We need a desktop CNC milling machine for school workshops. Pupils will engrave and cut plywood, acrylic and thin aluminium, sending jobs from a laptop over USB. Plan on 120 a year. A 500 x 500 mm sheet has to lie flat on the table, with a cutting volume of at least 340 x 320 x 100 mm and 100 mm of clear height under whatever crosses the work. The table must carry 20 kg of work and fixtures. I want 60 mm/s across the table, 30 mm/s up and down, and cutters turning at 24,000 rpm. Each axis must push 250 N. With 100 N sideways at the collet nut, the cutter shouldn't give way by more than 0.2 mm.

It goes on a bench place 1,000 mm deep, 850 mm wide and 900 mm high, with the buttons, plugs and cable bends inside that. Nothing may stand beside it, so the electrics have to fit in there too. Two people must be able to carry it, so 65 kg at most. It runs from an ordinary 230 V, 16 A socket and draws no more than 2,100 W. The air is full of dry dust, so the electrics need IP40. I want an emergency stop within reach from the front and another from one side, and the cutter mustn't sink into the work when the power goes.

We'll build it ourselves. We're a small sheet-metal and machining shop. The tumbler takes nothing longer than 300 mm, and we have no station for deburring by hand, so think about edges early.

# The design

Three loads size the machine: 100 N sideways at the collet nut, 250 N of thrust along each axis, and 200 N on the table. The hard number is 0.2 mm of give at the cutter, so I size most of the frame for stiffness.

**What moves**

A moving table is the simpler frame. But a 500 mm table travelling 320 mm sweeps 820 mm of bench and drags up to 20 kg of work with it. I fix the table and move a gantry over it, so the moving mass is the same for every job. The electrics can't stand beside the machine, so they go underneath, in a box 724 x 696 x 165 mm that is also the base.

The gantry's beams sit behind the spindle, 164 mm behind the cutter's axis. On upright side plates the cutter would hang well ahead of the gantry's feet. I lean the plates back 24 degrees from foot to head, which leaves the cutter over the front pair of bearing blocks, 8 mm ahead of their centre.

The plates are 9.53 mm aluminium. Sideways, each takes 50 N over the 196 mm between block and lower beam. With stiff joints at both ends that gives 50 x 196³ / (12 x 69,000 x 10,100) = 0.045 mm. Plate of 6.35 mm would give 0.15 mm, three quarters of the whole allowance.

**Guides and screws**

Plain 16 mm shafts held only at their ends are tempting. But 100 N fore or aft at the collet nut puts at least as much on the lower one, and even clamped at both ends that bends 100 x 576³ / (192 x 206,000 x 3,217) = 0.15 mm, most of the allowance. They are out. Profile rails are stiffer, but want truer seats than I care to hold on long extrusions. I take 16 mm round rails supported along their length, two rails and four open ball blocks per axis.

For the drive, a NEMA 23 stepper holds 1.2 N m, and I count on a third of that when running. A belt would need a pulley of 0.4 / 250 = 1.6 mm radius, so it would need a reducer as well. A ball screw of 5 mm lead gives 0.4 x 2π x 0.9 / 0.005 = 452 N directly. On Z, a 12 x 4 screw gives 565 N against 250 N plus about 59 N of slide.

Each screw is held at the motor end by two angular contact bearings, back to back, and floats in a plain ball bearing at the other. A one-piece bell housing, spigoted at both ends, centres the screw on the motor and covers the coupling. An 8 mm slot admits a key to the set screws.

The gantry could have a screw on each side, but that means a second motor and keeping the two square. I use one screw under the middle of the table. The price is yaw: 250 N with the carriage 194 mm off centre is 48.5 N m, or 269 N on each of the four blocks, which stand 90 mm apart. Half of those loads pull toward the blocks' open side.

The nut sits 38 mm above the middle of the crossmember that joins the side plates, so 250 N also twists it by 9.5 N m. The crossmember is therefore a closed hollow extrusion, 136 x 20 mm.

**The soft spot behind the gantry screw**

The gantry screw's thrust enters the middle of the rear end plate. That plate is 66.7 mm deep there and spans 434 mm between the inner screws of the two beams. Clamped at both ends it bends 250 x 434³ / (192 x 69,000 x 4,811) = 0.32 mm, or 0.13 mm at 100 N. A thicker plate would help, but the table is already there and stiff in that direction. Two steel angles, 55 mm to each side of the screw, tie the plate to the rearmost table plank. I estimate 0.06 mm at 250 N with them, still to be tested.

**Table, frame and edges**

The table is seven 20 x 80 mm T-slot planks, 570 mm long, giving 560 x 570 mm with slots every 20 mm. With 200 N on the middle three, each carries 67 N over 456 mm. At about 25,000 mm⁴ that is 0.08 mm.

All four long beams share one 60 x 30 mm box extrusion in 6063, about 270 m a year. Extrusions bow, so the section carries a 1 mm pad from which the rail's seat is milled. Dowels locate the beam ends: one in a reamed hole, the other in a slot pointing at it, so their spacing may scatter.

Plates are 6061, laser-cut and then milled for bores and dowels. The carriage plate is 282 mm long, so it still fits the tumbler. The end plates at 566 mm and side plates at 403 mm don't, so their rims get a 0.5 mm chamfer on the mill. The sawn ends of the beams and the crossmember would need a brush too, so they get 0.3 mm there. So does every cut edge of sheet that is too long for the tumbler, while it is flat: the model draws most of the long ones, and a general note on the drawings asks for the rest, and for the same on the drawer's two acetal runners, which are 580 mm long. A brush would also be needed in the slot mouths at the planks' ends, so I buy the planks sawn to length and deburred. Housings, nut blocks and the Z motor's plate are milled from sawn block. Small brackets and switch flags are 3 mm steel, cut and bent once.

The box is 1.9 mm aluminium. In steel, its roughly 1.5 m² would add 1.5 x 1.9 x 5.2 = 15 kg and could break the mass limit. Sheet that thin is no datum for a machine, so the bed is a frame of its own, standing on four acetal pads over two welded stiffeners.

**Head**

The Z rails stay on the carriage and the blocks ride with the slide, so no rail comes down toward the work. The spindle is a bought air-cooled unit of 1.5 kW and 24,000 rpm with an ER20 collet. It bolts to an adapter that turns on a dowel, so it can be trammed and taken off from the front.

Without power, the slide puts 59 x 4 / 2π = 38 N mm on its screw. With pupils' hands below, motor detent and seal friction aren't enough to hold that, so the Z motor has a spring-closed brake of 1 N m. I allow it 44 mm of height, 0.4 kg and 8 W. The board, fan, contactor, display and switches take about 10 W, so the control supply's 25 W are enough.

**Cables, stops and dust**

Three drag chains carry the cables. The 7 mm spindle cable is the stiffest. Even at the links' 42 degree stops the radius is 10 / sin 21° = 28 mm, 4.0 diameters, so I specify high-flex cable rated for 4.

Both emergency stops break the coil of one contactor, which cuts the motor supply and the inverter. The Z motor's brake hangs on the same line, so it closes at every stop and power cut. The controller board lets it open only a second after start, when the motor holds. The electrics stand on a drawer that pulls out with the rear panel, once the front panel is off and the leads to the box and the machine are undone. The fan blows inward through a dust mat, so air leaks out at the seams.

**Order of building**

The box is welded and coated first. The bed is built with its screw, crossmember and planks, screwed to the lid from below, and lowered onto the box with it. The gantry grows from the right side plate, then come carriage, slide and spindle. The drawer is wired on the bench and slid in, and the chains and cables go on last.

**Check against the brief**

- Cutting volume: met, 388 x 360 x 119 mm between buffers. A 50 mm cutter can go 9.6 mm below the table's surface.
- Clear height: met, 116 mm under the lower beam, and 109 mm under that cutter's tip.
- 500 x 500 mm sheet: met, the table is 560 x 570 mm.
- 20 kg on the table: met, 0.08 mm of sag when spread over three planks. All on one plank, it gives 200 x 456 / 4 / 2,500 = 9 N/mm², against a yield of about 170.
- 250 N per axis: the drives give enough, 452 N on X and Y, 565 N on Z. The blocks' open sides are to be tested with the carriage off centre.
- Speed: set at 66 and 34 mm/s. The motors' torque at 13 turns a second is to be tested.
- 24,000 rpm: met by the spindle's rating.
- 0.2 mm at 100 N: to be tested. The side plates leave room, but the beams' bend with the slide at its lowest and the ball blocks' give are still to be worked out.
- Bench place: met without the guard, about 870 x 731 x 831 mm with buttons, plugs and cable bends.
- Mass: to be weighed. The pieces add up to about 56 kg, with the Z motor's brake but without the guard. The two handles are rated for 1,000 N each, but sit below the centre of mass, so whether the machine tips when two people carry it has to be worked out.
- Supply: not shown yet, and it needs a setting. At about 80% efficiency the spindle alone would draw 1,500 / 0.8 = 1,875 W, and the two supplies draw 375 / 0.85 = 441 W, together 2,316 W. So we set the inverter's current limit against a wattmeter, to draw 1,600 W at most. That makes 1,600 + 441 = 2,041 W, and leaves 1,600 x 0.8 = 1,280 W at the cutter. The efficiencies are guesses, so the whole machine's draw must be measured, and its current too, which the rectifiers raise above 2,041 / 230 = 8.9 A.
- IP40: to be tested.
- Emergency stops: met, one on the front panel and one on the right wall.
- Cutter staying up: open. The Z motor's brake holds 1,000 N mm against the slide's 38. Whether it closes before the motor lets go is to be tested, once the hold-up times of the 24 V and 36 V supplies have been compared.
- Hand deburring: met for rims and sawn ends, at some extra cost. The mill chamfers those that the tumbler can't take, and the planks come with deburred ends. The plain, tapped and counterbored holes in the long plates, the beams and the crossmember have no chamfer in the model yet, and need one.
- Jobs over USB: the socket and its lead are drawn, but trial cuts in all three materials are still to be made.
- 120 a year: our hours per machine are to be worked out.

Some other weak spots stay open. The rails have no bellows, only the blocks' own wipers, so they need covers or a life test in dust. Control is open loop, so a stalled motor loses its position unnoticed. It needs encoders, unless the buyer, whom we have yet to ask, can do without. The side plates pass the table's ends at 3 mm, and nothing encloses the cutter, so the school needs a guard around the machine. We must supply it, with an interlocked door that stays locked until the cutter stands still. It has to fit the bench place and the 9 kg left, which is to be worked out. The controller's firmware has yet to be run.

The need for a guard is missed so far: the model below doesn't have one yet, and that holds up its release.

design.py (build123d, millimetres) builds the pieces and their assembly, and ends with product, the parts list, where each made piece names the folder of its shop programs. Its other words: bodies: what moves as one, the first standing still; joins: how the copies of a body hold; joints: a tree, each at 0 in the pose drawn; stops: copies that meet at the end of a range; loops: pins that close a linkage; couples: gears, screws, belts and cables; cables: drawn only; order: each copy with the way it comes from, and how far; show: about six seconds of the product at work; carries: the load of its use; yearly: how many are made in a year; spec: the ratings, loads, sizes and flows of such a product; drives: what moves each axis; tools: tool points with their payload; unit: two parts of one bought reducer or screw. Part 1 of 4:

FILE: design.py
"""Desktop CNC milling machine: a moving gantry over a fixed T-slot table, standing on its control box.

The control panel faces -x. Machine axis Y (gantry) runs along x, X (carriage) along y, Z (slide) along z.
"""

import cmath
import math
from collections import defaultdict, namedtuple
from functools import cache

from build123d import *


# ---------------------------------------------------------------- sizes

PLATE = 9.53  # 3/8 inch aluminium plate
SLIDE_T, THIN_PLATE = 7.94, 6.35  # 5/16 and 1/4 inch
SHEET, BRACKET_T = 1.9, 3.04
LEAD_IN, EDGE_BREAK = 0.5, 0.3
PLATE_BREAK = 0.5  # on the laser-cut rims of the end and side plates
CLEAR = {3: 3.4, 4: 4.5, 5: 5.5, 6: 6.6, 8: 9}
PITCH = {3: 0.5, 4: 0.7, 5: 0.8, 6: 1, 8: 1.25}
CORE = {3: 2.5, 4: 3.3, 5: 4.2, 6: 5, 8: 6.8}
CLINCH = {3: (4.2, 6.3, 1.5), 4: (5.4, 7.9, 2)}  # shank, body, height
SINK = {4: (8, 4.4), 5: (9.5, 5.4)}  # counterbores for cap screws: diameter, depth
CONE = {4: 9.2, 6: 13.7}  # countersinks for ISO 10642 heads
DOWEL_D, DOWEL_L, DOWEL_HOLE = 4, 12, 7  # ISO 2338 m6 in reamed holes, half its length in each piece
DOWEL_SLOT = 5  # length of the slot, 4 H7 wide, for the second dowel of a pair

# Control box
BOX_L, BOX_W, BOX_H, BOX_BEVEL, BOX_Z = 724, 696, 165, 30, 21
LID_Z = BOX_Z + BOX_H
WALL_H = BOX_H - 2 * SHEET
END_WALL_W = BOX_W - 2 * (BOX_BEVEL + SHEET)
BEND_SETBACK = 6.5
POST_PITCH, POST_AF, POST_STUD, POST_TAP = (654, 640), 14, 12, 26
GUSSET, GUSSET_LAND = 68, 14
STIFFENER, STIFFENER_LENGTHS = (40, 28), (550, 686)  # front, rear
HANDLE, HANDLE_POCKET, HANDLE_CUT, HANDLE_Z = (135, 70), (97, 37), (104, 56), 99
HANDLE_STUDS = (118, 40)
SIDE_STOP = (-236, 105)  # x, z
STOP_HOLE, STOP_DISC_T = 22.3, 3  # IEC 60947-5-1 panel hole
LID_EARTH, LID_CLIP = (-268, -211), (-243, -232)
FLOOR_EARTHS = {"lid link": (-290, -170), "drawer link": (-290, -110), "front link": (-290, -50)}
CHASSIS, CHASSIS_FLANGE, CHASSIS_Z = (590, 470), (450, 20), 40  # a drawer that pulls out with the rear panel
CHASSIS_X = (BOX_L - CHASSIS[0]) / 2
RUNNER, RUNNER_X, RUNNER_GROOVE, RUNNER_SCREWS = (10, 20, 580), 60, 2.38, (-260, 0, 260)
RUNNER_Y, RUNNER_SILL = CHASSIS[1] / 2 + 0.5, CHASSIS_Z - BOX_Z - 2 * SHEET

# Front panel, as seen from the front, from its middle
PANEL, PANEL_R, PANEL_Z, PANEL_OPENING = (632, 156), 12, 107, (584, 120)
PANEL_SCREWS = [(-303, -60), (-303, 60), (0, 69), (303, 60), (303, -60), (0, -69)]
FRONT_STOP = (-259, 0)
DISPLAY_AT, DISPLAY_WINDOW, DISPLAY_PITCH, DISPLAY_RISE = (-173, 1), (60, 36), (67, 51), 5.5
STARTER_AT, STARTER_CUT, STARTER_PITCH = (-43, 8), (60, 30), 86
KEYPAD_AT, KEYPAD_WINDOW, KEYPAD_PITCH = (170, 0), (64, 37), (73, 48)
CONVERTER_AT, CONVERTER_PITCH = (-83, -39), (30, 20)
PANEL_CLIP, PANEL_EARTH = (0, 32), (0, -19)
LUG_T, TOOTHED_T, WASHER_T = 0.8, 0.5, {3: 0.5, 4: 0.8}

# Rear panel, as seen from the rear, from its middle
DRAWER_OPENING, DRAWER_SCREWS = (33, 167), [(u, -56) for u in (-200, 0, 200)]  # the opening's sill and head
FAN_AT, OUTLET_AT, FAN_PITCH = (184, 0), (-142, 0), 71.5
GRILLE, GRILLE_T, MAT_D, MAT_T = 86, 6, 82, 4.5
FAN_SLOTS, FAN_SLOT_W = [(0, 74), (10, 71), (-10, 71), (20, 61), (-20, 61), (30, 42), (-30, 42)], 7
INLET_AT, INLET_CUT, INLET_PITCH, INLET_FLANGE = (-260, -20), (32.5, 24.8), 42, 2.5  # IEC 60320 C20
BREAKER_AT, BREAKER_CUT = (-260, 25), (44.5, 22)
USB_AT, USB_CUT, USB_PITCH = (250, 25), (14, 13), 28  # USB type B
PROBE_AT, FUSE_AT, BUSH_PLAY = (250, -20), (-205, 25), 0.3  # GX12 socket and fuse holder, both M12 x 1
REAR_EARTH, OUTER_EARTH = (-70, -25), (109, -10)
# The machine's leads end in keyed circular plugs: kind, u
PLUG_KINDS, PLUG_ROW = {"Power": (20, 4), "Motor": (16, 4), "Brake": (16, 6), "Switch": (12, 3)}, 30  # thread (M20, GX16, GX12), poles
PLUGS = {"spindle": ("Power", -45), "Z motor": ("Brake", -13), "X motor": ("Motor", 16), "Z home": ("Switch", 43), "X home": ("Switch", 68),
         "Y motor": ("Motor", 95), "Y home": ("Switch", 122)}

# Guides: SBR16 supported rails, SBR16UU blocks, SHF16 flange clamps
SHAFT_D, RAIL_H, RAIL_W, RAIL_FOOT, RAIL_GAUGE = 16, 25, 40, 5, 30
BLOCK, BLOCK_H, BLOCK_PITCH = (45, 33, 45), 20, (32, 30)
LONG_RAIL_HOLES = (-225, -75, 75, 225)
CLAMP_PITCH, CLAMP_FLANGE, CLAMP_H, CLAMP_D, CLAMP_EAR = 40, 8, 16, 28, 5.5
CLAMP_LUG, CLAMP_PINCH, CLAMP_SLIT = (22, 18), (13.5, 12), 1.5
BEAM, BEAM_WALL, BEAM_LAND, BEAM_PORTS = (60, 30), 3, 8, (47, 22)
BEAM_RIB, BEAM_DOWELS, RAIL_SEAT = (3, 2), [(17, 11), (-14, 11)], 1  # each rail lies on a milled seat, against a milled shoulder
BUFFER_D, BUFFER_H, Z_BUFFER_D, Z_BUFFER_H = 20, 25, 15, 10  # a pair at each end; the long ones leave a finger's gap

# Ball screw drives, measured along the screw from the motor's flange
BallScrew = namedtuple("BallScrew", "d lead journal drive tail fixed floating nut_d nut_l flange flats pcd bolt")
SFU1605 = BallScrew(16, 5, 12, 10, 10, (28, 8), (26, 8), 28, 42, 48, 40, 38, 5)
SFU1204 = BallScrew(12, 4, 10, 8, 8, (26, 8), (22, 7), 24, 40, 40, 30, 32, 4)
CIRCLIP_T = {10: 1, 8: 0.8}  # DIN 471
MOTOR, MOTOR_L, MOTOR_PITCH, MOTOR_PILOT, MOTOR_FLANGE, MOTOR_CAP = 56.4, 56, 47.14, 38.1, 5, 11  # NEMA 23
BRAKE_D, BRAKE_L = 54, 44  # spring-closed, behind the Z motor
COUPLING_D, COUPLING_SPAN, SET_SCREWS = 25, (8, 42), (16, 34)
BELL_END, BELL_SPIGOT, BELL_BORE, BELL_FLOOR, BELL_SLOT = 62, 7, 29, 58, (8, 50)  # the slot's width and far centre
BEARINGS_AT, PAIR_W, SPIGOT_PLAY = 66, 16, 0.03
PAIR_NIP = 0.8  # the housing stays this far off the bell, so that its screws clamp even the narrowest pair, 0.5 under size
HOUSING_AT, SHOULDER = BELL_END + PAIR_NIP, BEARINGS_AT + PAIR_W
JOURNAL_L, LOCK_THREAD, DRIVE_END, SPACER_L, NUT_FLANGE = 39, 14, 15, 10, 10
HOUSING, HOUSING_PITCH, HOUSING_FLANGE, HOUSING_D, HOUSING_L = (60, 40), (48, 16), 10, 36, 22
FLOAT_SQUARE, FLOAT_FLANGE, FLOAT_SPIGOT, FLOAT_PITCH = 42, 7, (34, 8), 30  # as FF12
NUT_BLOCK, NUT_BLOCK_PITCH, NUT_BLOCK_ROWS = (52, 42, 40), 40, (18, 34)

# Bed and table
BED_FRONT, BED_REAR = -318, 228  # inner faces of the end plates
BED_L, BED_MID = BED_REAR - BED_FRONT, (BED_FRONT + BED_REAR) / 2
Y_SHAFT_Y, Y_SHAFT_Z, Y_SCREW_Z = 268, 268, 263
Y_SUPPORT_L, Y_SUPPORT_X, Y_SHAFT_L, Y_THREAD = 500, -36, 597, 478
END_PLATE_W, LEG_W, ARCH_Z = 566, 97, 231
PAD_D, PAD_H, PAD_Y = 24, 10, 235
BED_TOP = Y_SHAFT_Z + BEAM[0] / 2
PLANK, PLANK_L, PLANKS, TABLE_FRONT, SLOT_PITCH, SLOT_LIP = (80, 20), 570, 7, -327.5, 20, 1.8  # 20 series, slot 6
PLANK_XS = [TABLE_FRONT + (k + 0.5) * PLANK[0] for k in range(PLANKS)]
TABLE_SLOTS = [[x for x in (middle + (k - 1.5) * SLOT_PITCH for k in range(4)) if abs(x - BED_MID) < BED_L / 2 - SLOT_PITCH] for middle in PLANK_XS]
TABLE_BOLTS = [slots[k] for slots in TABLE_SLOTS for k in (0, -1)]  # in each plank's outermost slots over the beams
ANGLE, ANGLE_Y = (36, 25, 35), 55  # width and legs of the two angles that pass the Y screw's thrust from the rear plate to the table
ANGLE_PITCH, ANGLE_DROP, ANGLE_HOLE = 18, 16, 5.8  # two M5 in each leg, in coarse holes to ISO 273

# Gantry
GANTRY_X, FOOT_W, FOOT_Z, Y_BLOCK_SPAN = -41, 140, 215, 90
INSIDE = Y_SHAFT_Y + BLOCK_H  # from the middle to a side plate
LEAN, KNEE_Z, HEAD_FRONT, HEAD_REAR, HEAD_TOP, HEAD_BEVEL = 24, 300, -12, 90, 618, 32
X_SHAFT_X, X_SCREW_X, X_SCREW_Z, X_SHAFT_SPAN = 30, 31, 524, 120
X_SUPPORT_L, X_SHAFT_L, X_THREAD = 560, 627, 508
BEAM_X = X_SHAFT_X + RAIL_H + BEAM[1] / 2
BEAM_TOP = X_SCREW_Z + (X_SHAFT_SPAN + BEAM[0]) / 2
CROSS_W, CROSS_H, CROSS_Z, CROSS_SCREWS = 136, 20, 225, (-60, -8, 8, 60)
CROSS_SKIN, CROSS_CELLS, CROSS_DOWELS = 2, [(-48, -40), (-32, -12), (-4, 4), (12, 56)], [(63, 6), (-52, 6)]  # a hollow extrusion
CROSS_TOP = CROSS_Z + CROSS_H / 2
RISER_H = Y_SCREW_Z - NUT_BLOCK[1] / 2 - CROSS_TOP
Y_NUT_X, X_NUT_Y = -59, 16  # flange faces of the nut blocks
CLIPS = [(63, 572, 0), (53, 416, -LEAN), (24, 355, -LEAN), (-4, 303, -35)]  # x, z, turn
CLIP_D, CLIP_REACH, CLIP_LEGS = 18, 17, 1.6
SHELF_CLIP_D, SHELF_CLIP_REACH, SHELF_CLIP_Y = 14, 14, 4  # grips the cables between the X and Z chains

# Carriage and slide
CARRIAGE_BACK = X_SHAFT_X - BLOCK_H
CARRIAGE_W, CARRIAGE_BOTTOM, CARRIAGE_TOP = 138, 437, 719
CARRIAGE_EDGE, Z_STANDOFF = PLATE - RAIL_SEAT, RAIL_H - RAIL_SEAT  # the plate under the rails; from its middle face to the screw
Z_SHAFT_X, Z_SHAFT_SPAN = CARRIAGE_BACK - PLATE - Z_STANDOFF, 92
Z_SUPPORT_L, Z_THREAD = 270, 197
Z_RAIL_HOLES = [X_SCREW_Z - (X_SHAFT_SPAN + BLOCK_PITCH[0]) / 2 + k * X_SHAFT_SPAN for k in range(3)]
Z_RAIL_OPEN_HOLES = [z + BLOCK_PITCH[0] for z in Z_RAIL_HOLES[:2]] + [632]  # the lower two rows let a key through to the X blocks' screws
TOP_PLATE_D, TOP_PLATE_T, TOP_PLATE_SCREWS, TOP_PLATE_DOWELS = 65, 12, (-56, -35, 35, 56), (-20, 20)
Z_MOTOR_Z = CARRIAGE_TOP + TOP_PLATE_T
Z_SHAFT_L = Z_MOTOR_Z + CLAMP_H - CARRIAGE_BOTTOM
Z_BLOCKS, Z_BLOCK_W, Z_BUFFER_AT = (581.5, 680.5), 44, (22, 15.5)
Z_BELL, Z_BELL_PITCH, Z_FIXED_PITCH = (45, 38), (37, 30), (30, 24)
Z_FLOAT_FRONT, Z_FLOAT_PITCH, Z_FLOAT_H, Z_FLOAT_DOWELS = 14, 34, 18, (16, 5)
Z_NUT_BOTTOM, Z_NUT_L, Z_NUT_SCREWS, Z_STOP_FRONT = 595, 36, (30, 12, 24), 18
SLIDE_BACK, SLIDE_W, SLIDE_BOTTOM, SLIDE_TOP = Z_SHAFT_X - BLOCK_H, 137, 524, 703
ADAPTER, ADAPTER_PITCH, ADAPTER_PIVOT = (108, 130), (93, 104), (0, 68)  # lets the spindle be trammed and taken off from the front
SPINDLE, SPINDLE_H, FAN_COVER_H, NOSE = (73, 80), 166, 24, (66, 34)
SPINDLE_X = SLIDE_BACK - SLIDE_T - THIN_PLATE - SPINDLE[0] / 2
SPINDLE_BOLTS = [(-30, 16), (30, 16), (30, 108), (-30, 108)]
COLLET_NUT_Z, CUTTER_D, CUTTER_L, CUTTER_TIP = -75, 4, 50, -102  # below the spindle's body
PLUG_X, PLUG_TOP = -55, 244

# Earth screws, each from the origin of its plate
BED_EARTHS = {"bed": (150, 0), "gantry link": (-110, -14), "carriage link": (-60, -14)}
GANTRY_EARTH, CARRIAGE_EARTH = (41, 20), (-19, 263)

# Travel, from buffer to buffer. Past each end no other part of the axis meets until the rubber is squeezed by more than half.
Y_RANGE = (BED_FRONT + BUFFER_H - GANTRY_X + CROSS_W / 2, BED_REAR - BUFFER_H - GANTRY_X - CROSS_W / 2)
X_REACH = INSIDE - BUFFER_H - CARRIAGE_W / 2
Z_RANGE = (CARRIAGE_BOTTOM + Z_FLOAT_H + Z_BUFFER_H + THIN_PLATE + NUT_FLANGE - Z_NUT_BOTTOM,
           Z_MOTOR_Z - HOUSING_AT - HOUSING_L - Z_BUFFER_H - Z_NUT_BOTTOM - Z_NUT_L)

# Home switches: a steel vane passes across each sensing face, and trips it a little before the buffers
SWITCH, SWITCH_HOLES, SWITCH_SPOT, SWITCH_GAP, SWITCH_TRIP = (48, 20, 10), (23, 34), (10, 3), 2, 4
FLAG_VANE, FLAG_H, FLAG_ROW, X_FLAG_DROP = (-36, -6), 31, 27, 18
Z_SWITCH_X, Z_VANE = -14, (20, 40, 46)  # the vane's near and far edge from its foot, and its top from the upper blocks
BED_BEAM_Y = Y_SHAFT_Y - RAIL_H - BEAM[1] / 2
Y_FLAG, X_FLAG_Y = (GANTRY_X + CROSS_SCREWS[2], BED_BEAM_Y - BEAM[1] / 2 - SWITCH[2] - SWITCH_GAP), X_NUT_Y + NUT_BLOCK_ROWS[0]
Z_FLAG_Y, Z_FLAG_SCREW_Y, Z_FLAG_PITCH = CARRIAGE_W / 2 + SWITCH[2] + SWITCH_GAP + BRACKET_T, 62, 10
Y_SWITCH_X = Y_FLAG[0] - FLAG_VANE[0] + Y_RANGE[1] - SWITCH_TRIP - SWITCH_SPOT[0]
X_SWITCH_Y = X_FLAG_Y + FLAG_VANE[0] - X_REACH + SWITCH_TRIP + SWITCH_SPOT[0]

# Drag chains
LINK, LINK_H, LINK_W, LINK_BEND = 20, 20, 28, 42
CHAIN_SEAT, CHAIN_HOLES = 10.3, (17, 29)  # an end's foot and screws, from its pivot
Y_CHAIN_Y, Y_CHAIN_FIXED, Y_CHAIN_MOVING, Y_CHAIN_R, Y_LINKS = -316, 6, -62, 36, 22
X_CHAIN_FIXED, X_CHAIN_MOVING, X_CHAIN_R, X_LINKS = 30, 50, 38, 18
Z_CHAIN_Y, Z_CHAIN_FIXED, Z_CHAIN_MOVING, Z_CHAIN_RISE = -95, (8, 662), (-133, 606), 72  # the fixed end leans back, so that no pin bends the wrong way
Z_CHAIN_TURNS = (3, 21, 32, 26, 16, 10, 11, 18, 20, 17, 10, 4, 2, 2)

# Electrics on the chassis plate: x, y, turn, screw pitch
INVERTER = (50, -160, 0, (131, 74))
DRIVERS = [(x, 10, 90, (112, 0)) for x in (0, 55, 110)]
EARTH_BAR = (152, -172, 90, (94, 0))
FILTER = (205, -185, 90, (76, 0))
STRIP = (205, -85, 90, (74, 0))
CONTACTOR = (205, 15, 90, (58, 0))
MOTOR_SUPPLY, MOTOR_SUPPLY_CASE = (0, 165, 0, (150, 50)), (215, 115, 30)
CONTROL_SUPPLY = (195, 160, -90, (55, 0))
BOARD_AT, BOARD, BOARD_PITCH, BOARD_LIFT = (-150, 0), (130, 140, 1.6), (120, 130), 10
SOCKET_PITCH = {"VH": 3.96, "XH": 2.5, "PH": 2}  # JST series; by series and count of poles, no lead fits a socket of another kind
BOARD_SOCKETS = {  # x, y, turn, series, poles; those on the front edge are unplugged through the front opening before the drawer is pulled
    "supply": (-46, 63, 0, "VH", 2), "fan": (-34, 63, 0, "XH", 2), "converter": (-58, 38, 90, "XH", 2),
    "X": (6, 63, 0, "XH", 3), "Y": (22, 63, 0, "XH", 3), "Z": (38, 63, 0, "XH", 3),
    "side stop": (-58, -22, 90, "XH", 4), "front stop": (-58, 10, 90, "XH", 4), "start": (-58, -6, 90, "XH", 5), "contactor": (-16, 63, 0, "XH", 6),
    "X home": (-45, -63, 0, "PH", 3), "Y home": (-30, -63, 0, "PH", 3), "Z home": (-15, -63, 0, "PH", 3),
    "probe": (0, -63, 0, "PH", 2), "display": (-58, -42, 90, "PH", 4), "inverter": (38, -63, 0, "PH", 6), "brake": (58, -25, 90, "VH", 3)}
BOARD_USB = (62, 14)

# ---------------------------------------------------------------- features

LOW = (Align.CENTER, Align.CENTER, Align.MIN)
HIGH = (Align.CENTER, Align.CENTER, Align.MAX)
WAY = {"+X": (1, 0, 0), "-X": (-1, 0, 0), "+Y": (0, 1, 0), "-Y": (0, -1, 0), "+Z": (0, 0, 1), "-Z": (0, 0, -1)}

# kind: "drill", "seat" (bored H7, with a lead-in) and "dowel" (reamed) by diameter; "tap", "sink" (counterbored) and "cone" (countersunk) by screw size;
# "slot" (milled, for a dowel) by width, with the axis that it lies along
Holes = namedtuple("Holes", "name kind size side mouths depth through along", defaults=[None])
Bracket = namedtuple("Bracket", "base flange holes")


def grid(dx, dy, x=0, y=0):
    """The corners of a rectangle about (x, y); two points if one side is 0."""
    return list(dict.fromkeys((x + i * dx / 2, y + j * dy / 2) for i, j in ((-1, -1), (1, -1), (1, 1), (-1, 1))))


def rectangle(x0, x1, y0, y1, r=0):
    return [(x0, y0, r), (x1, y0, r), (x1, y1, r), (x0, y1, r)]


def window(centre, size, r):
    return [(x, y, r) for x, y in grid(*size, *centre)]


def holes(name, kind, size, side, level, points, depth, through=True):
    """Holes in the face that looks toward side and lies at level; points give the other two coordinates."""
    k = "XYZ".index(side[1])
    return Holes(name, kind, size, side, [(*p[:k], level, *p[k:]) for p in points], depth, through)


def plate_holes(name, kind, size, points, thickness=PLATE):
    return holes(name, kind, size, "+Z", thickness, points, thickness)


def dowel_holes(side, level, points):
    return holes("dowels", "dowel", DOWEL_D, side, level, points, DOWEL_HOLE, False)


def dowel_seats(side, level, pairs):
    """A hole takes the first dowel of each pair, and a slot that points at it the second, so that their distance may scatter."""
    rows = [dowel_holes(side, level, [first for first, _ in pairs])]
    for k, along in enumerate(("+X", "+Y")):
        if points := [second for first, second in pairs if second[k] != first[k]]:
            rows.append(holes("dowel slots", "slot", DOWEL_D, side, level, points, DOWEL_HOLE, False)._replace(along=along))
    return rows


def outline(corners):
    """A sketch from corners (x, y) or (x, y, radius), counter-clockwise."""
    with BuildSketch() as sketch:
        Polygon(*[c[:2] for c in corners], align=None)
        for x, y, *radius in corners:
            if radius and radius[0]:
                fillet(sketch.vertices().sort_by_distance((x, y, 0))[0], radius[0])
    return sketch.sketch


def prism(sketch, z0, z1, mode=Mode.ADD):
    extrude(Pos(0, 0, z0) * sketch, amount=z1 - z0, dir=(0, 0, 1), mode=mode)


def block(x0, x1, y0, y1, z0, z1, mode=Mode.ADD):
    with Locations(((x0 + x1) / 2, (y0 + y1) / 2, (z0 + z1) / 2)):
        Box(abs(x1 - x0), abs(y1 - y0), abs(z1 - z0), mode=mode)


def rounds(d, z0, z1, points=((0, 0),), mode=Mode.ADD):
    with Locations(*[(x, y, z0) for x, y in points]):
        Cylinder(d / 2, z1 - z0, align=LOW, mode=mode)


def hexagon(flats, z0, z1, mode=Mode.ADD):
    with BuildSketch() as sketch:
        RegularPolygon(flats / 2, 6, major_radius=False)
    prism(sketch.sketch, z0, z1, mode)


def turned(profile, mode=Mode.ADD):
    """Revolves corners (r, z) about Z."""
    revolve(Plane.XZ * outline(profile), Axis.Z, mode=mode)


def dowel_slot(width, depth):
    """The room of a slot along X, under z = 0, with its lead-in."""
    with BuildPart() as room:
        with BuildSketch(Plane.XY.offset(-EDGE_BREAK)) as section:
            SlotOverall(DOWEL_SLOT, width)
        extrude(amount=EDGE_BREAK - depth)
        extrude(section.sketch, amount=EDGE_BREAK, taper=-45)
    return room.part


def bore(table):
    """Cuts a table of holes in the piece that is being built."""
    for h in table:
        if h.kind == "slot":
            room = dowel_slot(h.size, h.depth)
            with Locations(*[Plane(mouth, WAY[h.along], WAY[h.side]) for mouth in h.mouths]):
                add(room, mode=Mode.SUBTRACT)
            continue
        with Locations(*[Plane(mouth, z_dir=WAY[h.side]) for mouth in h.mouths]):
            r = (CLEAR[h.size] if h.kind in ("sink", "cone") else h.size) / 2
            Cylinder(r, h.depth, align=HIGH, mode=Mode.SUBTRACT)
            if h.kind == "sink":
                Cylinder(SINK[h.size][0] / 2, SINK[h.size][1], align=HIGH, mode=Mode.SUBTRACT)
            if h.kind in ("seat", "dowel", "cone"):
                bevel = CONE[h.size] / 2 - r if h.kind == "cone" else LEAD_IN if h.kind == "seat" else EDGE_BREAK
                Cone(r, r + bevel, bevel, align=HIGH, mode=Mode.SUBTRACT)
            if h.kind != "tap" and h.size <= DOWEL_D and not h.through:  # the drill's point
                with Locations((0, 0, -h.depth)):
                    Cone(0, r, 0.6 * r, align=HIGH, mode=Mode.SUBTRACT)
            if h.kind == "tap" and not h.through:
                Cylinder(CORE[h.size] / 2, h.depth + 2 * PITCH[h.size], align=HIGH, mode=Mode.SUBTRACT)


def plate(corners, thickness, table, windows=(), rim=0):
    """rim is the chamfer round the outline, on both faces."""
    with BuildPart() as piece:
        prism(outline(corners), 0, thickness)
        if rim:
            chamfer(piece.edges().filter_by(Plane.XY), rim)
        for opening in windows:
            prism(outline(opening), 0, thickness, Mode.SUBTRACT)
        bore(table)
    return piece.part


def channel(width, height, t):
    """The section of a sheet with both edges bent up, at an inside radius of t; the edges were chamfered while it was flat."""
    a, b, e = width / 2, width / 2 - t, EDGE_BREAK
    tip = [(a, height - e), (a - e, height), (b + e, height), (b, height - e)]
    return outline([(-a, 0, 2 * t), (a, 0, 2 * t), *tip, (b, t, t), (-b, t, t), *[(-x, y) for x, y in reversed(tip)]])


def bracket(sizes):
    """A flat base with one flange bent up along y = 0."""
    t, (x0, x1, height) = BRACKET_T, sizes.flange
    section = outline([(0, 0, 2 * t), (4 * t, 0), (4 * t, t), (t, t, t), (t, height), (0, height)])
    with BuildPart() as piece:
        extrude(Plane.YZ.offset(x0) * section, amount=x1 - x0, dir=(1, 0, 0))
        prism(outline([(x0, 2 * t), (x1, 2 * t), *sizes.base]), 0, t)
        bore(sizes.holes)
    return piece.part


# ---------------------------------------------------------------- control box

POSTS = grid(*POST_PITCH)
PAD_X = (BED_FRONT - PLATE / 2, BED_REAR + PLATE / 2)
PADS = [(x, y) for x in PAD_X for y in (-PAD_Y, PAD_Y)]
RUNNER_POINTS = [p for d in RUNNER_SCREWS for p in grid(0, 2 * RUNNER_Y, RUNNER_X + d)]
END_SCREWS = {"-X": PANEL_SCREWS, "+X": PANEL_SCREWS[:-1]}
FLOOR_END = BOX_L / 2 - BEND_SETBACK
FLOOR_CORNER = [(FLOOR_END, END_WALL_W / 2), (FLOOR_END, BOX_W / 2 - BOX_BEVEL + BEND_SETBACK), (BOX_L / 2 - BOX_BEVEL, BOX_W / 2)]
TRAY_HOLES = [
    plate_holes("feet", "drill", CLEAR[8], POSTS, SHEET),
    plate_holes("runner screws", "drill", 4, RUNNER_POINTS, SHEET),
    plate_holes("earth screws", "drill", CLEAR[4], FLOOR_EARTHS.values(), SHEET),
    *[holes("panel nuts", "drill", CLINCH[4][0], side, WAY[side][0] * BOX_L / 2, [(u, v + PANEL_Z - BOX_Z) for u, v in screws], SHEET) for side, screws in END_SCREWS.items()],
]
END_OPENINGS = {"-X": window((0, PANEL_Z - BOX_Z), PANEL_OPENING, 8),
                "+X": rectangle(-PANEL_OPENING[0] / 2, PANEL_OPENING[0] / 2, *[z - BOX_Z for z in DRAWER_OPENING], 8)}


def four_corners(corner):
    """A whole outline from its corner in the first quadrant."""
    half = corner + [(-x, y) for x, y in reversed(corner)]
    return half + [(-x, -y) for x, y in half]


def make_base_tray():
    with BuildPart() as tray:
        prism(outline(four_corners(FLOOR_CORNER[1:])), 0, SHEET)
        chamfer(tray.edges().group_by(Axis.Z)[0], EDGE_BREAK)
        extrude(Plane.XZ * channel(BOX_L, BOX_H - SHEET, SHEET), amount=END_WALL_W / 2, both=True)
        for side, opening in END_OPENINGS.items():
            extrude(Plane.YZ * outline(opening), amount=BOX_L, dir=WAY[side], mode=Mode.SUBTRACT)
        bore(TRAY_HOLES)
    return tray.part


HANDLE_OPENING = window((0, HANDLE_Z - BOX_Z - SHEET), HANDLE_CUT, 1)
LEFT_WALL_HOLES = [holes("handle studs", "drill", CLEAR[4], "-Y", 0, grid(*HANDLE_STUDS, 0, HANDLE_Z - BOX_Z - SHEET), SHEET)]
RIGHT_WALL_HOLES = LEFT_WALL_HOLES + [holes("stop button", "drill", STOP_HOLE, "-Y", 0, [(SIDE_STOP[0], SIDE_STOP[1] - BOX_Z - SHEET)], SHEET)]


def side_wall(table):
    """A wall on y = 0 whose ends are bent in by 45 degrees."""
    knee, end, slant = BOX_L / 2 - BOX_BEVEL, BOX_L / 2, SHEET * math.sqrt(0.5)
    half = [(knee, 0, 2 * SHEET), (end, BOX_BEVEL, 0), (end - slant, BOX_BEVEL + slant, 0), (knee - SHEET * math.tan(math.pi / 8), SHEET, SHEET)]
    with BuildPart() as wall:
        prism(outline(half + [(-x, y, r) for x, y, r in reversed(half)]), 0, WALL_H)
        extrude(Plane.XZ * outline(HANDLE_OPENING), amount=SHEET, both=True, mode=Mode.SUBTRACT)
        bore(table)
    return wall.part


def make_right_wall():
    return side_wall(RIGHT_WALL_HOLES)


def make_left_wall():
    return side_wall(LEFT_WALL_HOLES)


# A gusset ties the head of each post to both walls, and keeps the post from turning. Its origin is the post's axis.
GUSSET_X, GUSSET_Y = (BOX_L - POST_PITCH[0]) / 2 - SHEET, (BOX_W - POST_PITCH[1]) / 2 - SHEET
GUSSET_OUTLINE = [(GUSSET_X - u, GUSSET_Y - v) for u, v in [(0, GUSSET), (0, BOX_BEVEL + 1), (BOX_BEVEL + 1, 0), (GUSSET, 0), (GUSSET, GUSSET_LAND), (GUSSET_LAND, GUSSET)]]
GUSSET_EYE = [((POST_AF + 0.3) / math.sqrt(3) * math.cos(k * math.pi / 3), (POST_AF + 0.3) / math.sqrt(3) * math.sin(k * math.pi / 3)) for k in range(6)]


def make_corner_gusset():
    return plate(GUSSET_OUTLINE, SHEET, [], [GUSSET_EYE])


LID_OUTLINE = four_corners([(BOX_L / 2, BOX_W / 2 - BOX_BEVEL), (BOX_L / 2 - BOX_BEVEL, BOX_W / 2)])
LID_CHAIN_NUTS = [(Y_CHAIN_FIXED + d, Y_CHAIN_Y) for d in CHAIN_HOLES]
LID_HOLES = [
    plate_holes("posts", "drill", 10.5, POSTS, SHEET),  # wide, for the scatter of the welded box
    plate_holes("bed screws", "drill", CLEAR[5], PADS, SHEET),
    plate_holes("earth and clip screws", "drill", CLEAR[4], [LID_EARTH, LID_CLIP], SHEET),
    plate_holes("chain nuts", "drill", CLINCH[3][0], LID_CHAIN_NUTS, SHEET),
]


def make_lid():
    return plate(LID_OUTLINE, SHEET, LID_HOLES, rim=EDGE_BREAK)


STIFFENER_HOLES = [plate_holes("bed screws", "drill", CLEAR[5], grid(0, 2 * PAD_Y), SHEET)]


def stiffener(length):
    with BuildPart() as piece:
        extrude(Plane.XZ * channel(*STIFFENER, SHEET), amount=length / 2, both=True)
        bore(STIFFENER_HOLES)
    return piece.part


def make_front_stiffener():
    return stiffener(STIFFENER_LENGTHS[0])


def make_rear_stiffener():
    return stiffener(STIFFENER_LENGTHS[1])


DISPLAY_SCREWS = grid(*DISPLAY_PITCH, DISPLAY_AT[0], DISPLAY_AT[1] + DISPLAY_RISE)
STARTER_SCREWS = grid(STARTER_PITCH, 0, *STARTER_AT)
KEYPAD_SCREWS = grid(*KEYPAD_PITCH, *KEYPAD_AT)
CONVERTER_SCREWS = grid(*CONVERTER_PITCH, *CONVERTER_AT)
PANEL_OUTLINE = window((0, 0), PANEL, PANEL_R)
PANEL_WINDOWS = [window(DISPLAY_AT, DISPLAY_WINDOW, 1), window(STARTER_AT, STARTER_CUT, 1), window(KEYPAD_AT, KEYPAD_WINDOW, 1)]
PANEL_HOLES = [
    plate_holes("M4 screws", "drill", CLEAR[4], PANEL_SCREWS + STARTER_SCREWS + KEYPAD_SCREWS + [PANEL_CLIP, PANEL_EARTH], SHEET),
    plate_holes("M3 screws", "drill", CLEAR[3], DISPLAY_SCREWS + CONVERTER_SCREWS, SHEET),
    plate_holes("stop button", "drill", STOP_HOLE, [FRONT_STOP], SHEET),
]


def make_front_panel():
    with BuildPart() as panel:
        add(plate(PANEL_OUTLINE, SHEET, [], PANEL_WINDOWS))
        chamfer(panel.edges().filter_by(Plane.XY), EDGE_BREAK)
        bore(PANEL_HOLES)
    return panel.part


VENT_SCREWS, INLET_SCREWS, USB_SCREWS = grid(FAN_PITCH, FAN_PITCH), grid(INLET_PITCH, 0, *INLET_AT), grid(USB_PITCH, 0, *USB_AT)
FAN_SCREWS, OUTLET_SCREWS = grid(FAN_PITCH, FAN_PITCH, *FAN_AT), grid(FAN_PITCH, FAN_PITCH, *OUTLET_AT)
REAR_WINDOWS = [window(INLET_AT, INLET_CUT, 1), window(BREAKER_AT, BREAKER_CUT, 1), window(USB_AT, USB_CUT, 1)]
REAR_WINDOWS += [window((u, v + rise), (length, FAN_SLOT_W), 3) for u, v in (FAN_AT, OUTLET_AT) for rise, length in FAN_SLOTS]
REAR_HOLES = [
    plate_holes("M4 screws", "drill", CLEAR[4], END_SCREWS["+X"] + DRAWER_SCREWS + FAN_SCREWS + OUTLET_SCREWS + [REAR_EARTH, OUTER_EARTH], SHEET),
    plate_holes("M3 screws", "drill", CLEAR[3], INLET_SCREWS + USB_SCREWS, SHEET),
    plate_holes("probe socket and fuse holder", "drill", 12 + BUSH_PLAY, [PROBE_AT, FUSE_AT], SHEET),
    *[plate_holes(f"{name} socket", "drill", PLUG_KINDS[kind][0] + BUSH_PLAY, [(u, PLUG_ROW)], SHEET) for name, (kind, u) in PLUGS.items()],
]


def make_rear_panel():
    return plate(PANEL_OUTLINE, SHEET, REAR_HOLES, REAR_WINDOWS, rim=EDGE_BREAK)


def make_corner_post():
    """Carries the lid on a foot: tapped M8 for the foot below, and for a steel stud above."""
    with BuildPart() as post:
        hexagon(POST_AF, 0, WALL_H)
        bore([holes("foot", "tap", 8, "-Z", 0, [(0, 0)], POST_TAP, False), holes("stud", "tap", 8, "+Z", WALL_H, [(0, 0)], POST_TAP, False)])
    return post.part


def feet_of(unit):
    """Where the screws of a unit on the chassis plate stand."""
    x, y, turn, pitch = unit
    return grid(*(pitch[::-1] if turn else pitch), x, y)


CHASSIS_CORNER = [(CHASSIS[0] / 2 - BEND_SETBACK, CHASSIS_FLANGE[0] / 2), (CHASSIS[0] / 2 - BEND_SETBACK - 10, CHASSIS[1] / 2)]  # leads into the runners
CHASSIS_NUTS = [p for unit in (INVERTER, *DRIVERS, CONTACTOR, STRIP, FILTER, EARTH_BAR) for p in feet_of(unit)]
BOARD_SCREWS = grid(*BOARD_PITCH) + [(0, 0)]
BOARD_NUTS = [(BOARD_AT[0] + x, BOARD_AT[1] + y) for x, y in BOARD_SCREWS]
CHASSIS_HOLES = [
    plate_holes("motor supply", "drill", CLEAR[4], feet_of(MOTOR_SUPPLY), SHEET),
    plate_holes("control supply", "drill", CLEAR[3], feet_of(CONTROL_SUPPLY), SHEET),
    plate_holes("clinch nuts", "drill", CLINCH[4][0], CHASSIS_NUTS, SHEET),
    plate_holes("board nuts", "drill", CLINCH[3][0], BOARD_NUTS, SHEET),
    holes("panel nuts", "drill", CLINCH[4][0], "+X", BOX_L / 2, [(u, v + PANEL_Z - CHASSIS_Z + SHEET) for u, v in DRAWER_SCREWS], SHEET),
]


def make_chassis_plate():
    """Its flat edges slide in the runners; the rear flange carries the rear panel."""
    with BuildPart() as drawer:
        prism(Pos(CHASSIS_X, 0) * outline(four_corners(CHASSIS_CORNER)), 0, SHEET)
        chamfer(drawer.edges().filter_by(Axis.X), EDGE_BREAK)
        extrude(Plane.XZ * Pos(CHASSIS_X, 0) * channel(CHASSIS[0], CHASSIS_FLANGE[1], SHEET), amount=CHASSIS_FLANGE[0] / 2, both=True)
        bore(CHASSIS_HOLES)
    return drawer.part


RUNNER_HOLES = [holes("tapping screws", "drill", 2.7, "-Y", -RUNNER[1] / 2, [(0, d) for d in RUNNER_SCREWS], 12.5, False)]


def make_drawer_runner():
    width, height, length = RUNNER
    with BuildPart() as runner:
        Box(width, height, length)
        block(0, width, RUNNER_SILL - height / 2, RUNNER_SILL + RUNNER_GROOVE - height / 2, -length, length, Mode.SUBTRACT)
        bore(RUNNER_HOLES)
    return runner.part


def make_controller_board():
    return plate(window((0, 0), BOARD[:2], 0), BOARD[2], [plate_holes("screws", "drill", 3.2, BOARD_SCREWS, BOARD[2])])


def sleeve(outside, inside, length):
    with BuildPart() as piece:
        rounds(outside, 0, length)
        chamfer(piece.edges().filter_by(GeomType.CIRCLE), EDGE_BREAK)
        Hole(inside / 2)
    return piece.part


def make_bed_pad():
    return sleeve(PAD_D, CLEAR[5], PAD_H)


# ---------------------------------------------------------------- bed, table and gantry

BEAM_PORT_POINTS = grid(*BEAM_PORTS)
BEAM_VOID_HALF = [((BEAM_PORTS[0] - BEAM_LAND) / 2, BEAM_WALL - BEAM[1] / 2), ((BEAM_PORTS[0] - BEAM_LAND) / 2, BEAM_LAND - BEAM[1] / 2),
                  (BEAM[0] / 2 - BEAM_WALL, BEAM_LAND - BEAM[1] / 2), (BEAM[0] / 2 - BEAM_WALL, BEAM[1] / 2 - BEAM_LAND),
                  (RAIL_GAUGE / 2 - 5, BEAM[1] / 2 - BEAM_LAND), (RAIL_GAUGE / 2 - 5, BEAM[1] / 2 - BEAM_WALL)]
BEAM_VOID = [(x, y, 1) for x, y in BEAM_VOID_HALF] + [(-x, y, 1) for x, y in reversed(BEAM_VOID_HALF)]


def rail_points(stations, shift=0):
    return [p for z in stations for p in grid(RAIL_GAUGE, 0, 0, z + shift)]


def beam_outline(shoulder=RAIL_W / 2, pad=0):
    """The box, with the rib that the rail's foot lies against; as extruded, it has a pad from which the rail's seat is milled."""
    top, far, corners = BEAM[1] / 2, RAIL_W / 2 + BEAM_RIB[0], window((0, 0), BEAM, 1)
    seat = [(shoulder, top + pad), (-far, top + pad), (-far, top)] if pad else [(shoulder, top)]
    return corners[:3] + [(far, top), (far, top + BEAM_RIB[1]), (shoulder, top + BEAM_RIB[1]), *seat] + corners[3:]


def end_holes(length, ports, dowels):
    ends = [(side, WAY[side][2] * length / 2) for side in ("+Z", "-Z")]
    return [holes("end screws", "tap", 5, *end, ports, 14, False) for end in ends] + [dowel_holes(*end, dowels) for end in ends]


def beam_holes(length, rail_shift):
    return [holes("rail screws", "tap", 5, "+Y", BEAM[1] / 2, rail_points(LONG_RAIL_HOLES, rail_shift), BEAM_LAND), *end_holes(length, BEAM_PORT_POINTS, BEAM_DOWELS)]


def bed_beam_holes(way):
    """way is 1 if the beam's Z runs to the rear, and -1 if to the front."""
    bolts = [(0, way * (x - BED_MID)) for x in TABLE_BOLTS]
    return beam_holes(BED_L, way * (Y_SUPPORT_X - BED_MID)) + [
        holes("table screws", "drill", CLEAR[5], "-X", -BEAM[0] / 2, bolts, BEAM_WALL),
        holes("way in for the table screws", "drill", 10, "+X", BEAM[0] / 2, bolts, BEAM_WALL)]


RIGHT_BEAM_HOLES = bed_beam_holes(-1)
Y_SWITCH_DROP = 15
LEFT_BEAM_HOLES = bed_beam_holes(1) + [
    holes("home switch", "tap", 3, "-Y", -BEAM[1] / 2, [(Y_SWITCH_DROP, Y_SWITCH_X + d - BED_MID) for d in SWITCH_HOLES], BEAM_WALL)]
GANTRY_BEAM_HOLES = beam_holes(2 * INSIDE, 0) + [
    holes("home switch or chain end", "tap", 3, "-X", -BEAM[0] / 2,
          [(0, X_SWITCH_Y - d) for d in SWITCH_HOLES] + [(0, X_CHAIN_FIXED - d) for d in CHAIN_HOLES], BEAM_WALL)]


def beam(length, table):
    """A box extrusion along Z with a screw port in each corner; the rail sits on its +Y face."""
    with BuildPart() as piece:
        prism(outline(beam_outline()), -length / 2, length / 2)
        prism(outline(BEAM_VOID), -length / 2, length / 2, Mode.SUBTRACT)
        chamfer(piece.edges().filter_by(Plane.XY), EDGE_BREAK)  # the sawn ends
        rounds(CORE[5], -length / 2, length / 2, BEAM_PORT_POINTS, Mode.SUBTRACT)
        bore(table)
    return piece.part


def make_right_bed_beam():
    return beam(BED_L, RIGHT_BEAM_HOLES)


def make_left_bed_beam():
    return beam(BED_L, LEFT_BEAM_HOLES)


def make_gantry_beam():
    return beam(2 * INSIDE, GANTRY_BEAM_HOLES)


PLANK_CELLS = [((k - 1.5) * SLOT_PITCH, 0) for k in range(4)]
SLOT_FLANK = [(3.1, 0), (3.1, SLOT_LIP), (5.6, SLOT_LIP), (5.6, 3.4), (2.9, 6.1)]  # half width, depth
PLANK_VOIDS = [[(x + k * SLOT_PITCH, y) for x, y in four_corners([(6.1, 2.6), (2.7, 6), (2.7, 8.2)])] for k in (-1, 0, 1)]


def plank_outline():
    slot = [(-w, d) for w, d in SLOT_FLANK] + SLOT_FLANK[::-1]
    a, b = PLANK[0] / 2, PLANK[1] / 2
    half = [(-a, -b, 1.5), *[(x + w, d - b, 0) for x, _ in PLANK_CELLS for w, d in slot], (a, -b, 1.5), *[(a - d, w, 0) for w, d in slot]]
    return half + [(-x, -y, r) for x, y, r in half]


def make_table_plank():
    """Bought sawn to length, with deburred ends."""
    with BuildPart() as plank:
        Box(*PLANK, PLANK_L)
        chamfer(plank.edges().filter_by(Plane.XY), EDGE_BREAK)
        prism(outline(plank_outline()), -PLANK_L / 2, PLANK_L / 2, Mode.INTERSECT)
        for void in PLANK_VOIDS:
            prism(outline(void), -PLANK_L / 2, PLANK_L / 2, Mode.SUBTRACT)
        rounds(CORE[5], -PLANK_L / 2, PLANK_L / 2, PLANK_CELLS, Mode.SUBTRACT)
    return plank.part


MOTOR_SCREWS = grid(MOTOR_PITCH, MOTOR_PITCH)
TURNED_MOTOR_SCREWS = grid(MOTOR_PITCH * math.sqrt(2), 0) + grid(0, MOTOR_PITCH * math.sqrt(2))
HOUSING_SCREWS = grid(*HOUSING_PITCH)
FLOAT_SCREWS = grid(FLOAT_PITCH, FLOAT_PITCH)
FLOAT_MOUNT = [plate_holes("floating housing", "seat", FLOAT_SPIGOT[0], [(0, 0)]), plate_holes("floating housing screws", "tap", 4, FLOAT_SCREWS)]


def motor_mount(screws, bell_screws, thickness=PLATE):
    """The face for a NEMA 23 motor: its pilot, bored in line with the bell housing's seat, and four M5."""
    return [plate_holes("bell housing", "seat", FLOAT_SPIGOT[0], [(0, 0)], thickness),
            holes("motor pilot", "seat", MOTOR_PILOT + 0.05, "+Z", thickness, [(0, 0)], 2, False),
            plate_holes("bell housing screws", "sink", 4, bell_screws, thickness),
            plate_holes("motor screws", "tap", 5, screws, thickness)]


# End plates, from the Y screw's axis
END_SHAFTS = grid(2 * Y_SHAFT_Y, 0, 0, Y_SHAFT_Z - Y_SCREW_Z)
END_BEAM_SCREWS = [p for u in (-BED_BEAM_Y, BED_BEAM_Y) for p in grid(*BEAM_PORTS[::-1], u, Y_SHAFT_Z - Y_SCREW_Z)]
END_DOWELS = [[(side * (BED_BEAM_Y + v), Y_SHAFT_Z - Y_SCREW_Z - u) for u, v in BEAM_DOWELS] for side in (-1, 1)]
END_BUFFERS = grid(410, 0, 0, CROSS_Z - Y_SCREW_Z)
END_SOLE = LID_Z + PAD_H - Y_SCREW_Z
END_HALF = [(END_PLATE_W / 2 - LEG_W, ARCH_Z - Y_SCREW_Z, 5), (END_PLATE_W / 2 - LEG_W, END_SOLE, 2), (END_PLATE_W / 2, END_SOLE, 2),
            (END_PLATE_W / 2, BED_TOP - 0.3 - Y_SCREW_Z, 2)]
END_OUTLINE = END_HALF + [(-u, v, r) for u, v, r in reversed(END_HALF)]
END_HOLES = [
    plate_holes("shafts", "drill", SHAFT_D + 0.5, END_SHAFTS),
    plate_holes("beam screws", "drill", CLEAR[5], END_BEAM_SCREWS),
    plate_holes("clamp screws", "tap", 5, [p for centre in END_SHAFTS for p in grid(0, CLAMP_PITCH, *centre)]),
    plate_holes("buffers", "tap", 6, END_BUFFERS),
    *dowel_seats("-Z", 0, END_DOWELS),
    holes("bed screws", "tap", 5, "-Y", END_SOLE, grid(2 * PAD_Y, 0, 0, PLATE / 2), 15, False),
]
FRONT_PLATE_HOLES = END_HOLES + FLOAT_MOUNT
REAR_PLATE_HOLES = END_HOLES + motor_mount(MOTOR_SCREWS, HOUSING_SCREWS) + [
    plate_holes("earth screws", "tap", 4, BED_EARTHS.values()),
    plate_holes("angle screws", "tap", 5, [p for u in (-ANGLE_Y, ANGLE_Y) for p in grid(ANGLE_PITCH, 0, u, BED_TOP - ANGLE_DROP - Y_SCREW_Z)]),
]


def make_front_plate():
    return plate(END_OUTLINE, PLATE, FRONT_PLATE_HOLES, rim=PLATE_BREAK)


def make_rear_plate():
    return plate(END_OUTLINE, PLATE, REAR_PLATE_HOLES, rim=PLATE_BREAK)


def on_side(points):
    """From the product's x and z to a side plate, whose origin is the X screw's axis."""
    return [(x - X_SCREW_X, z - X_SCREW_Z, *rest) for x, z, *rest in points]


FOOT_FRONT, FOOT_REAR = GANTRY_X - FOOT_W / 2, GANTRY_X + FOOT_W / 2
RISE = 1 / math.tan(math.radians(LEAN))
SIDE_OUTLINE = on_side([(FOOT_FRONT, FOOT_Z, 4), (FOOT_REAR, FOOT_Z, 4), (FOOT_REAR, KNEE_Z, 10), (HEAD_REAR, KNEE_Z + (HEAD_REAR - FOOT_REAR) * RISE, 10),
                        (HEAD_REAR, HEAD_TOP, 9), (HEAD_FRONT + HEAD_BEVEL, HEAD_TOP, 10), (HEAD_FRONT, HEAD_TOP - HEAD_BEVEL, 10),
                        (HEAD_FRONT, KNEE_Z + (HEAD_FRONT - FOOT_FRONT) * RISE, 10), (FOOT_FRONT, KNEE_Z, 10)])
X_SHAFT_ZS = (X_SCREW_Z - X_SHAFT_SPAN / 2, X_SCREW_Z + X_SHAFT_SPAN / 2)
Y_BLOCK_XS = (GANTRY_X + Y_BLOCK_SPAN / 2, GANTRY_X - Y_BLOCK_SPAN / 2)
SIDE_SHAFTS = on_side([(X_SHAFT_X, z) for z in X_SHAFT_ZS])
SIDE_BEAM_SCREWS = on_side([p for z in X_SHAFT_ZS for p in grid(*BEAM_PORTS[::-1], BEAM_X, z)])
SIDE_FOOT_SCREWS = on_side([p for x in Y_BLOCK_XS for p in grid(*BLOCK_PITCH[::-1], x, Y_SHAFT_Z)] + [(GANTRY_X + d, CROSS_Z) for d in CROSS_SCREWS])
SIDE_DOWELS = [on_side([(BEAM_X - v, z - u) for u, v in BEAM_DOWELS]) for z in X_SHAFT_ZS]
SIDE_DOWELS += [on_side([(GANTRY_X + u, CROSS_Z + v) for u, v in CROSS_DOWELS])]
SIDE_BUFFERS = on_side(grid(0, 64, 5, X_SCREW_Z))
SIDE_HOLES = [
    plate_holes("shafts", "drill", SHAFT_D + 0.5, SIDE_SHAFTS),
    plate_holes("beam, block and crossmember screws", "drill", CLEAR[5], SIDE_BEAM_SCREWS + SIDE_FOOT_SCREWS),
    plate_holes("clamp screws", "tap", 5, [p for centre in SIDE_SHAFTS for p in grid(CLAMP_PITCH, 0, *centre)]),
    plate_holes("buffers", "tap", 6, SIDE_BUFFERS),
]
Y_SHELF_Z, Y_BRACKET_SCREWS = LID_Z + 2 * Y_CHAIN_R, [(-40, 16), (-7, 16)]

LEFT_SIDE_HOLES = SIDE_HOLES + FLOAT_MOUNT + dowel_seats("+Z", PLATE, SIDE_DOWELS)
RIGHT_SIDE_HOLES = SIDE_HOLES + motor_mount(TURNED_MOTOR_SCREWS, grid(*HOUSING_PITCH[::-1])) + [
    *dowel_seats("-Z", 0, SIDE_DOWELS),
    plate_holes("earth screw", "tap", 4, [GANTRY_EARTH]),
    plate_holes("cable clips", "tap", 5, on_side([c[:2] for c in CLIPS])),
    plate_holes("chain bracket", "tap", 4, on_side([(Y_CHAIN_MOVING - u, Y_SHELF_Z - v) for u, v in Y_BRACKET_SCREWS])),
]


def make_right_side_plate():
    return plate(SIDE_OUTLINE, PLATE, RIGHT_SIDE_HOLES, rim=PLATE_BREAK)


def make_left_side_plate():
    return plate(SIDE_OUTLINE, PLATE, LEFT_SIDE_HOLES, rim=PLATE_BREAK)


NUT_BLOCK_SCREWS = [p for d in NUT_BLOCK_ROWS for p in grid(NUT_BLOCK_PITCH, 0, 0, d)]
FLAG_SCREWS = [(d - NUT_BLOCK_ROWS[0], FLAG_ROW) for d in NUT_BLOCK_ROWS]
CROSS_OUTLINE = window((0, 0), (CROSS_W, CROSS_H), 1)
CROSS_VOIDS = [rectangle(x0, x1, CROSS_SKIN - CROSS_H / 2, CROSS_H / 2 - CROSS_SKIN, 2) for x0, x1 in CROSS_CELLS]
CROSS_PORTS = [(d, 0) for d in CROSS_SCREWS]
CROSS_HOLES = [
    holes("nut block screws", "tap", 5, "+Y", CROSS_H / 2, [(Y_NUT_X - GANTRY_X - d, u) for u, d in NUT_BLOCK_SCREWS], 13, False),
    holes("switch flag", "tap", 3, "+Y", CROSS_H / 2, [(Y_FLAG[0] - GANTRY_X - u, v - Y_FLAG[1]) for u, v in FLAG_SCREWS], 5.8, False),
    *end_holes(2 * INSIDE, CROSS_PORTS, CROSS_DOWELS),
]


def make_crossmember():
    """A closed box along Z, stiff against the twist of the Y nut's thrust."""
    with BuildPart() as piece:
        prism(outline(CROSS_OUTLINE), -INSIDE, INSIDE)
        for void in CROSS_VOIDS:
            prism(outline(void), -INSIDE, INSIDE, Mode.SUBTRACT)
        chamfer(piece.edges().filter_by(Plane.XY), EDGE_BREAK)  # the sawn ends
        rounds(CORE[5], -INSIDE, INSIDE, CROSS_PORTS, Mode.SUBTRACT)
        bore(CROSS_HOLES)
    return piece.part


RISER_OUTLINE = rectangle(-NUT_BLOCK[0] / 2, NUT_BLOCK[0] / 2, 0, NUT_BLOCK[2], 2)
RISER_HOLES = [plate_holes("nut block screws", "drill", CLEAR[5], NUT_BLOCK_SCREWS, RISER_H)]


def make_nut_riser():
    return plate(RISER_OUTLINE, RISER_H, RISER_HOLES)


# ---------------------------------------------------------------- clamps and bearing housings

CLAMP_HOLES = [
    plate_holes("shaft", "seat", SHAFT_D, [(0, 0)], CLAMP_H),
    plate_holes("flange screws", "drill", CLEAR[5], grid(CLAMP_PITCH, 0), CLAMP_FLANGE),
    holes("pinch screw", "tap", 4, "-X", -CLAMP_LUG[0] / 2, [CLAMP_PINCH], CLAMP_LUG[0]),
    holes("pinch screw clearance", "drill", CLEAR[4], "-X", -CLAMP_LUG[0] / 2, [CLAMP_PINCH], CLAMP_LUG[0] / 2, False),
]


def clamp_boss():
    with BuildSketch() as boss:
        Circle(CLAMP_D / 2)
        Rectangle(*CLAMP_LUG, align=(Align.CENTER, Align.MIN))
        fillet(boss.vertices().group_by(Axis.Y)[-2], 5)
        fillet(boss.vertices().group_by(Axis.Y)[-1], 1)
    return boss.sketch


def clamp_flange():
    """The boss with two ears, whose flanks are tangent to it."""
    cos = (CLAMP_D / 2 - CLAMP_EAR) / (CLAMP_PITCH / 2)
    sin = math.sqrt(1 - cos**2)
    with BuildSketch() as flange:
        Polygon(*four_corners([(CLAMP_PITCH / 2 + CLAMP_EAR * cos, CLAMP_EAR * sin), (CLAMP_D / 2 * cos, CLAMP_D / 2 * sin)]), align=None)
        with Locations(*grid(CLAMP_PITCH, 0)):
            Circle(CLAMP_EAR)
        add(clamp_boss())
        fillet([v for v in flange.vertices() if abs(abs(v.X) - CLAMP_LUG[0] / 2) < 0.01 and 0 < v.Y < CLAMP_D / 2], 5)
    return flange.sketch


def make_shaft_clamp():
    with BuildPart() as clamp:
        prism(clamp_flange(), 0, CLAMP_FLANGE)
        prism(clamp_boss(), CLAMP_FLANGE, CLAMP_H)
        bore(CLAMP_HOLES)
        block(-CLAMP_SLIT / 2, CLAMP_SLIT / 2, 0, CLAMP_LUG[1], 0, CLAMP_H, Mode.SUBTRACT)
    return clamp.part


def pair_seat(screw):
    """The seat of two angular contact bearings, open to z = 0, with a lip behind them."""
    return [holes("lip", "drill", screw.fixed[0] - 5, "-Z", 0, [(0, 0)], HOUSING_L),
            holes("bearing pair", "seat", screw.fixed[0], "-Z", 0, [(0, 0)], SHOULDER - HOUSING_AT, False)]


HOUSING_OUTLINE = [(x, y, 3) for x, y in four_corners([(HOUSING[0] / 2, HOUSING[1] / 2 - 8), (HOUSING[0] / 2 - 14, HOUSING[1] / 2)])]
HOUSING_HOLES = pair_seat(SFU1605) + [holes("flange screws", "drill", CLEAR[4], "-Z", 0, HOUSING_SCREWS, HOUSING_FLANGE)]


def make_fixed_housing():
    with BuildPart() as housing:
        prism(outline(HOUSING_OUTLINE), 0, HOUSING_FLANGE)
        rounds(HOUSING_D, HOUSING_FLANGE, HOUSING_L)
        bore(HOUSING_HOLES)
    return housing.part


SPIGOT_D = FLOAT_SPIGOT[0] - SPIGOT_PLAY
Bell = namedtuple("Bell", "corners start nose holes")


def bell_sizes(corners, screw, start, plate_screws, housing_screws):
    mouth = start - BELL_SPIGOT
    return Bell(corners, start, screw.fixed[0] - SPIGOT_PLAY, [
        holes("coupling", "drill", BELL_BORE, "-Z", mouth, [(0, 0)], BELL_FLOOR - mouth, False),
        holes("plate screws", "tap", 4, "-Z", start, plate_screws, 13, False),
        holes("spacer", "drill", screw.fixed[0] - 5, "+Z", BEARINGS_AT, [(0, 0)], BEARINGS_AT - BELL_FLOOR),
        holes("housing screws", "tap", 4, "+Z", BELL_END, housing_screws, 13, False)])


def bell_housing(sizes):
    """Covers the coupling, and centres the bearings on the motor by a spigot at each end; its nose clamps their outer rings."""
    width, end = BELL_SLOT
    with BuildPart() as bell:
        rounds(SPIGOT_D, sizes.start - BELL_SPIGOT, sizes.start)
        prism(outline(sizes.corners), sizes.start, BELL_END)
        rounds(sizes.nose, BELL_END, BEARINGS_AT)
        chamfer([bell.edges().sort_by(Axis.Z)[k] for k in (0, -1)], EDGE_BREAK)
        bore(sizes.holes)
        with BuildSketch(Plane.XZ):  # lets a key, but no finger, reach both set screws
            with Locations((0, (sizes.start + end) / 2)):
                SlotCenterToCenter(end - sizes.start, width, rotation=90)
        extrude(amount=-BELL_BORE, mode=Mode.SUBTRACT)
    return bell.part


LONG_BELL = bell_sizes(HOUSING_OUTLINE, SFU1605, PLATE, HOUSING_SCREWS, HOUSING_SCREWS)
UPRIGHT_BELL = bell_sizes(window((0, 0), Z_BELL, 1), SFU1204, TOP_PLATE_T, grid(*Z_BELL_PITCH), grid(*Z_FIXED_PITCH))


def make_bell_housing():
    return bell_housing(LONG_BELL)


def make_z_bell_housing():
    return bell_housing(UPRIGHT_BELL)


def spacer_sizes(screw):
    return screw.journal + 4.5, screw.journal + 0.1, SPACER_L


def make_journal_spacer():
    return sleeve(*spacer_sizes(SFU1605))


def make_z_journal_spacer():
    return sleeve(*spacer_sizes(SFU1204))


FLOAT_OUTLINE = window((0, 0), (FLOAT_SQUARE, FLOAT_SQUARE), 6)
FLOAT_HOLES = [holes("screw end", "drill", 18, "-Z", -FLOAT_SPIGOT[1], [(0, 0)], FLOAT_SPIGOT[1] + FLOAT_FLANGE),
               holes("bearing", "seat", SFU1605.floating[0], "-Z", -FLOAT_SPIGOT[1], [(0, 0)], 12, False),
               holes("flange screws", "drill", CLEAR[4], "-Z", 0, FLOAT_SCREWS, FLOAT_FLANGE)]


def make_floating_housing():
    with BuildPart() as housing:
        rounds(SPIGOT_D, -FLOAT_SPIGOT[1], 0)
        chamfer(housing.edges().sort_by(Axis.Z)[0], EDGE_BREAK)
        prism(outline(FLOAT_OUTLINE), 0, FLOAT_FLANGE)
        bore(FLOAT_HOLES)
    return housing.part
